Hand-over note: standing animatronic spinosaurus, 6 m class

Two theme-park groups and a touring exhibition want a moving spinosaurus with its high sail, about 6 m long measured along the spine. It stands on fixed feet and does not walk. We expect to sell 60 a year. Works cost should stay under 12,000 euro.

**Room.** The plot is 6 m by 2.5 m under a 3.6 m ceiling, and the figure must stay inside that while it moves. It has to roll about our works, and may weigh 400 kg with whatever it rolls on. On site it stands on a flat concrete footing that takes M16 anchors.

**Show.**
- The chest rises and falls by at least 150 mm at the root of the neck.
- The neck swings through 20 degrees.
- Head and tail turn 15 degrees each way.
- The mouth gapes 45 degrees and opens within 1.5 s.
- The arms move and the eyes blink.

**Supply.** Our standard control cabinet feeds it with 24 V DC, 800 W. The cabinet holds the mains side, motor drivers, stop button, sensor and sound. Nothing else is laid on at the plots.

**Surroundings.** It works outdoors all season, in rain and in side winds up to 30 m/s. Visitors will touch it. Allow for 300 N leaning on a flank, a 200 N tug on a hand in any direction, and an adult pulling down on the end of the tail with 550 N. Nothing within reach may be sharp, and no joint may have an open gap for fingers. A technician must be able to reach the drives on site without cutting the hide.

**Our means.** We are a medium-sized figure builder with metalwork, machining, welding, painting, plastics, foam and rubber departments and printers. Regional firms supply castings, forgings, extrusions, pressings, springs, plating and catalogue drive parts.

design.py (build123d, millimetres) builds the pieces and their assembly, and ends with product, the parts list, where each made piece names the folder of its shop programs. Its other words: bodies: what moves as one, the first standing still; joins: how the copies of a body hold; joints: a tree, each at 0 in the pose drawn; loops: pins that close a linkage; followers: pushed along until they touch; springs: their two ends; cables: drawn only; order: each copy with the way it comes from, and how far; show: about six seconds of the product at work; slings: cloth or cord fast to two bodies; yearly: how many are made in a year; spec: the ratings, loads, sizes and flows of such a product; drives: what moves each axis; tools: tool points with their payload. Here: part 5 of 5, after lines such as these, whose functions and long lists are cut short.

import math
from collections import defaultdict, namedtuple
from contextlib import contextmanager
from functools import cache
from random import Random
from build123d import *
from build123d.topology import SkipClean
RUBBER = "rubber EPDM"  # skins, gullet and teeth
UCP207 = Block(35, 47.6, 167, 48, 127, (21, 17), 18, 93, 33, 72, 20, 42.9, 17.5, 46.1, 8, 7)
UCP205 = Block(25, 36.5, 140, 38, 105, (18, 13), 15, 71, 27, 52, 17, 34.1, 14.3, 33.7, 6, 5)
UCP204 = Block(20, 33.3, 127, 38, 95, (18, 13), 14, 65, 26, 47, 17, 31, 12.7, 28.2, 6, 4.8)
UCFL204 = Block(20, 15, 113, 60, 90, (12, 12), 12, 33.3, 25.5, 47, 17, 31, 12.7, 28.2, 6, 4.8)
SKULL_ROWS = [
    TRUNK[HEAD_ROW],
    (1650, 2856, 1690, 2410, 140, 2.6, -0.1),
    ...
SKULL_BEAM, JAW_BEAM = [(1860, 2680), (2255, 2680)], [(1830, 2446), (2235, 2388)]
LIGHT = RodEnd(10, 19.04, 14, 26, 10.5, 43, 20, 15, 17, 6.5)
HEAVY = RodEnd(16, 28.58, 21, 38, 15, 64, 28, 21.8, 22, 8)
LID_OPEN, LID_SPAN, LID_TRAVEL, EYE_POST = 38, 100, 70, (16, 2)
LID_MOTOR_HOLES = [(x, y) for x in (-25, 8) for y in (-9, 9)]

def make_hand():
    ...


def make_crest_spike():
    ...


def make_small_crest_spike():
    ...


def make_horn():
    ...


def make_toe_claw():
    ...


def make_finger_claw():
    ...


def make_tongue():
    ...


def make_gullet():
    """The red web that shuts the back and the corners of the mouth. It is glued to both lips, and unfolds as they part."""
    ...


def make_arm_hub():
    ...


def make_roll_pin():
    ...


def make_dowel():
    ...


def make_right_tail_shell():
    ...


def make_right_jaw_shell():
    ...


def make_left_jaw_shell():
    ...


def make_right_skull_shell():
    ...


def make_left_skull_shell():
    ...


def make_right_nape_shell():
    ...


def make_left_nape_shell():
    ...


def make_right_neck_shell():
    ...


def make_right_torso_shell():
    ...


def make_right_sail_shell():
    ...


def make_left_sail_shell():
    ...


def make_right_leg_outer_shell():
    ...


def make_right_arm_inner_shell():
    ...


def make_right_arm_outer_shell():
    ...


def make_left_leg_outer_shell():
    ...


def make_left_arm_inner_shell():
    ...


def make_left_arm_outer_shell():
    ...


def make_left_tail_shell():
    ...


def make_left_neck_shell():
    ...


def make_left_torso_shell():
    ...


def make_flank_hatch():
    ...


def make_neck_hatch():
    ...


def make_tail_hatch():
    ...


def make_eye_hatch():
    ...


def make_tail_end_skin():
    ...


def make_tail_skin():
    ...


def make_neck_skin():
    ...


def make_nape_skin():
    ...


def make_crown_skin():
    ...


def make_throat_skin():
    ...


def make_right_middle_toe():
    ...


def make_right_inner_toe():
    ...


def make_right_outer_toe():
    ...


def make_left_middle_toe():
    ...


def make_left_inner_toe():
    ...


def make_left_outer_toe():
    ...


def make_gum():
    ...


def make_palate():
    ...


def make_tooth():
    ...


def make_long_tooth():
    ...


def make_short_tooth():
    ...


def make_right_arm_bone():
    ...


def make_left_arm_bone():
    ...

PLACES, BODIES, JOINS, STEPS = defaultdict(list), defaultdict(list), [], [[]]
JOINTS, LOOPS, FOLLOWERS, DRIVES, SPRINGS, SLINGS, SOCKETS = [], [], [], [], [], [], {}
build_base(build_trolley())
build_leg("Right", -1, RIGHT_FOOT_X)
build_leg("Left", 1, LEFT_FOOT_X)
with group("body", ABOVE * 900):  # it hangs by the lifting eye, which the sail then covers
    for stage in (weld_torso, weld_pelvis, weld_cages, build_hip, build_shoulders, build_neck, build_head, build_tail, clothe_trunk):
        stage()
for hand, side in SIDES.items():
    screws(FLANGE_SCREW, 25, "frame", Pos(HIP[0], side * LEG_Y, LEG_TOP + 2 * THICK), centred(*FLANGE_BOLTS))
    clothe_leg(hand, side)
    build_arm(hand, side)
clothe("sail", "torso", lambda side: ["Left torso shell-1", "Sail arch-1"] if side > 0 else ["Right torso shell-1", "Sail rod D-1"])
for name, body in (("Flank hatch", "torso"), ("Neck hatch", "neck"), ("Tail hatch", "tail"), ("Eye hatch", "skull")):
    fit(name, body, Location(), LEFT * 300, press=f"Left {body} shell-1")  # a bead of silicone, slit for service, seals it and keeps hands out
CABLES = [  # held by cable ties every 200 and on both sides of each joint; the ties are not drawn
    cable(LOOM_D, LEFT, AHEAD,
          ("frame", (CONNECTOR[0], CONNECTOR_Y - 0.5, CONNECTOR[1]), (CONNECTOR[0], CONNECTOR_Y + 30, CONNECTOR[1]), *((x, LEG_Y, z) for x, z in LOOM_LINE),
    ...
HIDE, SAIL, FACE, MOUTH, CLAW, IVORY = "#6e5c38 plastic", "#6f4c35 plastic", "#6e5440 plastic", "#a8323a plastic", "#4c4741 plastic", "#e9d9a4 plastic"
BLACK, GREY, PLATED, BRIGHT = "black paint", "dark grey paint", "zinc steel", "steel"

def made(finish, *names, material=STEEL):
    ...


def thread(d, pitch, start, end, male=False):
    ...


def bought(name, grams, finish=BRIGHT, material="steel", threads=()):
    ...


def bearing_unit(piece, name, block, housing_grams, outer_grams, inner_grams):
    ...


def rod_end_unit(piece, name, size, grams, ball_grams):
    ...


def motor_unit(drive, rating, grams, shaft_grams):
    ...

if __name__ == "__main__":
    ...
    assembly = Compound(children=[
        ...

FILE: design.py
        *[at * make_right_tail_shell() for at in PLACES["Right tail shell"]],  # Right tail shell
        *[at * make_left_tail_shell() for at in PLACES["Left tail shell"]],  # Left tail shell
        *[at * make_gullet() for at in PLACES["Gullet"]],  # Gullet
        *[at * make_right_jaw_shell() for at in PLACES["Right jaw shell"]],  # Right jaw shell
        *[at * make_left_jaw_shell() for at in PLACES["Left jaw shell"]],  # Left jaw shell
        *[at * make_gum() for at in PLACES["Gum"]],  # Gum
        *[at * make_tooth() for at in PLACES["Tooth"]],  # Tooth
        *[at * make_long_tooth() for at in PLACES["Long tooth"]],  # Long tooth
        *[at * make_short_tooth() for at in PLACES["Short tooth"]],  # Short tooth
        *[at * make_tongue() for at in PLACES["Tongue"]],  # Tongue
        *[at * make_right_skull_shell() for at in PLACES["Right skull shell"]],  # Right skull shell
        *[at * make_left_skull_shell() for at in PLACES["Left skull shell"]],  # Left skull shell
        *[at * make_palate() for at in PLACES["Palate"]],  # Palate
        *[at * make_horn() for at in PLACES["Horn"]],  # Horn
        *[at * make_right_nape_shell() for at in PLACES["Right nape shell"]],  # Right nape shell
        *[at * make_crest_spike() for at in PLACES["Crest spike"]],  # Crest spike
        *[at * make_left_nape_shell() for at in PLACES["Left nape shell"]],  # Left nape shell
        *[at * make_right_neck_shell() for at in PLACES["Right neck shell"]],  # Right neck shell
        *[at * make_small_crest_spike() for at in PLACES["Small crest spike"]],  # Small crest spike
        *[at * make_left_neck_shell() for at in PLACES["Left neck shell"]],  # Left neck shell
        *[at * make_right_torso_shell() for at in PLACES["Right torso shell"]],  # Right torso shell
        *[at * make_left_torso_shell() for at in PLACES["Left torso shell"]],  # Left torso shell
        *[at * make_right_sail_shell() for at in PLACES["Right sail shell"]],  # Right sail shell
        *[at * make_left_sail_shell() for at in PLACES["Left sail shell"]],  # Left sail shell
        *[at * make_right_leg_outer_shell() for at in PLACES["Right leg outer shell"]],  # Right leg outer shell
        *[at * make_right_middle_toe() for at in PLACES["Right middle toe"]],  # Right middle toe
        *[at * make_toe_claw() for at in PLACES["Toe claw"]],  # Toe claw
        *[at * make_right_inner_toe() for at in PLACES["Right inner toe"]],  # Right inner toe
        *[at * make_right_outer_toe() for at in PLACES["Right outer toe"]],  # Right outer toe
        *[at * make_arm_hub() for at in PLACES["Arm hub"]],  # Arm hub
        *[at * make_right_arm_bone() for at in PLACES["Right arm bone"]],  # Right arm bone
        *[at * make_roll_pin() for at in PLACES["Roll pin"]],  # Roll pin
        *[at * make_dowel() for at in PLACES["Dowel"]],  # Dowel
        *[at * make_right_arm_inner_shell() for at in PLACES["Right arm inner shell"]],  # Right arm inner shell
        *[at * make_right_arm_outer_shell() for at in PLACES["Right arm outer shell"]],  # Right arm outer shell
        *[at * make_hand() for at in PLACES["Hand"]],  # Hand
        *[at * make_finger_claw() for at in PLACES["Finger claw"]],  # Finger claw
        *[at * make_left_leg_outer_shell() for at in PLACES["Left leg outer shell"]],  # Left leg outer shell
        *[at * make_left_middle_toe() for at in PLACES["Left middle toe"]],  # Left middle toe
        *[at * make_left_inner_toe() for at in PLACES["Left inner toe"]],  # Left inner toe
        *[at * make_left_outer_toe() for at in PLACES["Left outer toe"]],  # Left outer toe
        *[at * make_left_arm_bone() for at in PLACES["Left arm bone"]],  # Left arm bone
        *[at * make_left_arm_inner_shell() for at in PLACES["Left arm inner shell"]],  # Left arm inner shell
        *[at * make_left_arm_outer_shell() for at in PLACES["Left arm outer shell"]],  # Left arm outer shell
        *[at * make_flank_hatch() for at in PLACES["Flank hatch"]],  # Flank hatch
        *[at * make_neck_hatch() for at in PLACES["Neck hatch"]],  # Neck hatch
        *[at * make_tail_hatch() for at in PLACES["Tail hatch"]],  # Tail hatch
        *[at * make_eye_hatch() for at in PLACES["Eye hatch"]],  # Eye hatch
        *[at * make_tail_end_skin() for at in PLACES["Tail end skin"]],  # Tail end skin
        *[at * make_tail_skin() for at in PLACES["Tail skin"]],  # Tail skin
        *[at * make_neck_skin() for at in PLACES["Neck skin"]],  # Neck skin
        *[at * make_nape_skin() for at in PLACES["Nape skin"]],  # Nape skin

        *[at * make_crown_skin() for at in PLACES["Crown skin"]],  # Crown skin
        *[at * make_throat_skin() for at in PLACES["Throat skin"]],  # Throat skin
    ])

product = {
    "name": "Animatronic spinosaurus",
    "yearly": 60,  # estimated
    "pieces": {
        **made(GREY, "Trolley rail", "Trolley rung", "Trolley tie", "Castor bush"),
        **made(BLACK, "Base rear", "Base rail", "Base tie", "Base front", "Base cap", "Tapped flange", "Connector pad", "Flange", "Right foot tube",
               "Right shin tube", "Right thigh tube", "Left foot tube", "Left shin tube", "Left thigh tube", "Longeron", "Truss tie", "Chest post",
               "Spine post", "Spine brace", "Spine", "Hip plate", "Hip shaft", "Neck seat", "Arm seat", "Spring hanger", "Spring pin", "Spring post",
               "Body motor plate", "Neck motor plate", "Arm motor plate", "Junction plate", "Tail motor plate", "Fork post", "Fork plate",
               "Tail anchor", "Pelvis bridge", "Reaction arm", "Hip seat", "Arm shaft", "Arm lever", "Neck mast", "Neck shaft", "Neck beam",
               "Neck lever", "Fork heel", "Head motor plate", "Pivot block", "Yaw lever", "Head plate", "Head hub", "Nape stay", "Nape rib",
               "Jaw beam", "Jaw cheek", "Skull beam", "Skull cheek", "Tail beam", "Tail lever", "Tail spine", "Tail stay C", "Tail rib C",
               "Sail rod A", "Sail rod B", "Sail rod C", "Sail rod D", "Sail rod E", "Sail rod F", "Sail rod G", "Sail arch", "Torso stay A",
               "Torso stay C", "Torso stay E", "Torso stay G", "Right flank stringer", "Torso rib A", "Torso rib B", "Torso rib C", "Torso rib D",
               "Torso rib E", "Torso rib F", "Torso rib G", "Right loin stringer", "Right back stringer", "Right belly stringer",
               "Left flank stringer", "Left loin stringer", "Left back stringer", "Left belly stringer", "Neck stay A", "Neck rib A", "Tail stay A",
               "Tail rib A", "Neck stay B", "Neck rib B", "Tail stay B", "Tail rib B", "Arm hub", "Right arm bone",
               "Left arm bone", "Anchor sleeve", "Neck stop", "Lifting eye", "Tail end lever", "Rod pin", "Large crank", "Medium crank", "Small crank",
               "Large crank hub", "Medium crank hub", "Small crank hub", "Body motor foot"),
        **made(HIDE, "Right leg inner shell", "Left leg inner shell", "Right tail end shell", "Left tail end shell", "Tail tip", "Right tail shell",
               "Left tail shell", "Right jaw shell", "Left jaw shell", "Right nape shell", "Left nape shell", "Right neck shell", "Left neck shell",
               "Right torso shell", "Left torso shell", "Right leg outer shell", "Right middle toe", "Right inner toe", "Right outer toe",
               "Right arm inner shell", "Right arm outer shell", "Hand", "Left leg outer shell", "Left middle toe", "Left inner toe",
               "Left outer toe", "Left arm inner shell", "Left arm outer shell", "Flank hatch", "Neck hatch", "Tail hatch", material="foam"),
        **made(PLATED, "Spacer", "Body rod", "Arm rod", "Neck rod", "Pivot sleeve", "Lid motor pad",
               "Eye post", "Jaw rod", "Skull rod", "Pivot pin", "Head rod", "Tail rod", "Tail end rod"),
        **made(BRIGHT, "Body spring", "Neck spring", material="spring steel"),
        **made(FACE, "Lid cam", "Right eyelid", "Left eyelid", material="PA12"),
        **made(HIDE, "Tail end skin", "Tail skin", "Neck skin", "Nape skin", "Crown skin", "Throat skin", material=RUBBER),
        **made(MOUTH, "Gullet", material=RUBBER),
        **made(MOUTH, "Gum", "Tongue", "Palate", material="foam"),
        **made(IVORY, "Tooth", "Long tooth", "Short tooth", material=RUBBER),  # they fold over against a hand
        **made(FACE, "Right skull shell", "Left skull shell", "Eye hatch", "Horn", material="foam"),
        **made(CLAW, "Crest spike", "Small crest spike", "Toe claw", "Finger claw", material="foam"),
        **made(SAIL, "Right sail shell", "Left sail shell", material="foam"),
        # Screws are of class 12.9, and each that has no lock nut is set with medium thread-locker.
        # Those through the light rod ends take 20 N m and those through the pivot sleeves 15, so as not to crush the spacers and sleeves.
        **{name: {"bought": "ISO4762 " + name.split()[-1]} for name in PLACES if name.startswith("Screw")},
        **{name: {"bought": "ISO4026 " + name.split()[-1]} for name in PLACES if name.startswith("Set screw")},
        **{name: {"bought": "ISO10642 " + name.split()[-1]} for name in PLACES if name.startswith("End screw")},
        "Jam nut": {"bought": "ISO4035 M10"},
        "Heavy jam nut": {"bought": "ISO4035 M16"},
        "Dowel": {"bought": "ISO2338 10x24"},
        **{name: {"bought": "ISO7040 " + name.split()[-1]} for name in PLACES if name.startswith("Lock nut")},
        **{name: {"bought": "ISO7089 " + name.split()[-1]} for name in PLACES if name.startswith("Washer")},
        "Thick washer": bought("thick plain washer DIN 7349, 10.5 x 25 x 4, 200 HV", 12.7, "zinc steel"),
        "Nut M2": {"bought": "ISO4032 M2"},
        "Roll pin": bought("slotted spring pin ISO 8752 6 x 40, heavy duty, 26.04 kN", 5.3, material="spring steel"),
        "Limit switch": bought(switch := "limit microswitch 20 x 10 with roller lever, 5 A 250 V, solder tags", 1.6, "black plastic", "PBT"),
        "Limit switch lever": bought(switch, 0.25, material="stainless spring steel 301"),
        "Bush": bought("flanged sintered bush 12 x 18 x 12, flange 24 x 3", 15, "bronze", "sintered bronze"),
        **rod_end_unit("Rod end", "rod end PHS10, female M10, bore 10, 14 kN", LIGHT, 55, 17),
        **rod_end_unit("Heavy rod end", "rod end PHS16, female M16, bore 16, 28 kN", HEAVY, 157, 53),
        "Castor head": bought(castor := "swivel castor, polyurethane wheel 125 x 32, stem M12 x 25, 150 kg", 82, "zinc steel",
                              threads=[thread(12, 1.75, (0, 0, 0), (0, 0, 25), True)]),
        "Castor fork": bought(castor, 171, "zinc steel"),
        "Castor wheel": bought(castor, 360, "#8d8873 plastic", "rubber PU"),
        **bearing_unit("Hip", "UCP207 pillow block ball bearing, grub screw ring, shaft 35", UCP207, 1120, 264, 216),
        **bearing_unit("Neck", "UCP205 pillow block ball bearing, grub screw ring, shaft 25", UCP205, 610, 105, 86),
        **bearing_unit("Arm", "UCP204 pillow block ball bearing, grub screw ring, shaft 20", UCP204, 500, 88, 72),
        **bearing_unit("Flange", "UCFL204 oval flange ball bearing, grub screw ring, shaft 20", UCFL204, 300, 88, 72),
        **motor_unit("Body", "200 W, two-stage 300:1, 6 rpm, 110 N m, shaft 25", 9000, 440),
        **motor_unit("Neck", "120 W, two-stage 240:1, 8 rpm, 56 N m, shaft 20", 5000, 240),
        **motor_unit("Tail", "80 W, two-stage 200:1, 9 rpm, 34 N m, shaft 20", 4600, 240),
        **motor_unit("Head", "50 W, 150:1, 12 rpm, 18 N m, shaft 16", 3000, 130),
        **motor_unit("Arm", "50 W, 150:1, 12 rpm, 18 N m, shaft 16", 3000, 130),
        **motor_unit("Jaw", "50 W, 72:1, 25 rpm, 8 N m, shaft 16", 3000, 130),
        "Lid gearmotor": bought(lid_motor := "miniature worm gear motor 24 V 30 rpm, 0.5 N m, 46 x 32, double 6 mm shaft, with plug", 147, "zinc steel",
                                threads=[thread(3, 0.5, (x, y, 0), (x, y, -5)) for x, y in LID_MOTOR_HOLES]),
        "Lid gearmotor shaft": bought(lid_motor, 12),
        "Eye": bought("hollow glass eye 80, amber, bored 16", 90, "#b8791c paint", "glass"),
        "Junction box": bought("junction box 170 x 80 x 50, IP65, with 14 two-level terminals 20 A and 8 glands", 420, "grey plastic", "ABS"),
        "Connector": bought("keyed circular flange connector, shell 28, 37 pins 13 A, IP67", 140, "black paint", "aluminium"),
    },
    "bodies": dict(BODIES),
    "joins": JOINS,  # MIG fillet welds on the steel, contact adhesive on foam and rubber, epoxy on the eyes; lids and cam take a dab of hot-melt, which lets go for service
    "joints": JOINTS,
    "loops": LOOPS,
    "followers": FOLLOWERS,  # each switch's own spring lifts its lever against the cam
    "drives": DRIVES,
    "tools": [{"on": "Skull beam-1", "at": [SKULL_ROWS[-1][0], 0, SKULL_BEAM[1][1]], "payload_kg": 0}],  # the snout: it carries nothing
    "springs": SPRINGS,
    "slings": SLINGS,
    # Supply: one rail of 24 V, 33 A from the 800 W supply in the free-standing control box (110 or 220 V, 30 mA residual-current device).
    # Its latching stop button drops the contactor that feeds this rail; infrared sensor and speaker plug into that box, not the figure.
    # No mains reaches the figure, so its frame needs no earth. Each motor has a fuse and a PWM driver in that box, which starts it softly,
    # holds it to 1.4 times its rated current, and shuts it off after 0.5 s at that limit or without encoder pulses. Rated, limit and fuse in A:
    #   body 8.3, 11.6, 10      neck 5, 7, 10      tail 3.3, 4.6, 5      head, jaw and arms 2.1, 2.9, 4 each      eyelids 0.15, 0.65, 1
    # All seven at their limits draw 32.6 A. The fuses are slow-blow and guard the cable and the 13 A pins; a thermal cut-out guards each of the six windings.
    # The loom (14 x 1.5 + 14 x 0.25 mm2) runs from the base connector to the junction box behind the flank hatch: two thick cores a motor,
    # 5 V and 0 V for the sensors, and an encoder and a park line for each crank. From there each motor has a lead of 2 x 1.5 + 4 x 0.25 mm2.
    # Before each show every crank turns to its park switch, and the controller counts encoder pulses from there. The worms hold the pose.
    # The eyelids have a lead of 2 x 0.25 mm2, and a limit switch at each end.
    "cables": CABLES,
    "order": STEPS[0],  # each frame is welded with its ribs, and painted, before its bearings and drives go in
    "show": [
        {"move": {"head yaw": -18, "tail yaw": 18, "neck pitch": -6, "body pitch": -2, "jaw": -5.5, "arms": -6}, "seconds": 2},
        {"move": {"eyelids": LID_TRAVEL}, "seconds": 0.5},
        {"move": {"eyelids": 0}, "seconds": 0.5},
        {"move": {"head yaw": 10, "tail yaw": -18, "neck pitch": 12, "body pitch": 3.5, "jaw": 22, "arms": 6}, "seconds": 2.5},
        {"move": {"head yaw": 0, "tail yaw": 0, "neck pitch": 0, "body pitch": 0, "jaw": 0, "arms": 0}, "seconds": 2},
    ],
    "spec": {"grams": 300000, "volts": 24, "watts": 800},  # estimated: 270 kg for the figure on its base and 30 kg for the trolley
}
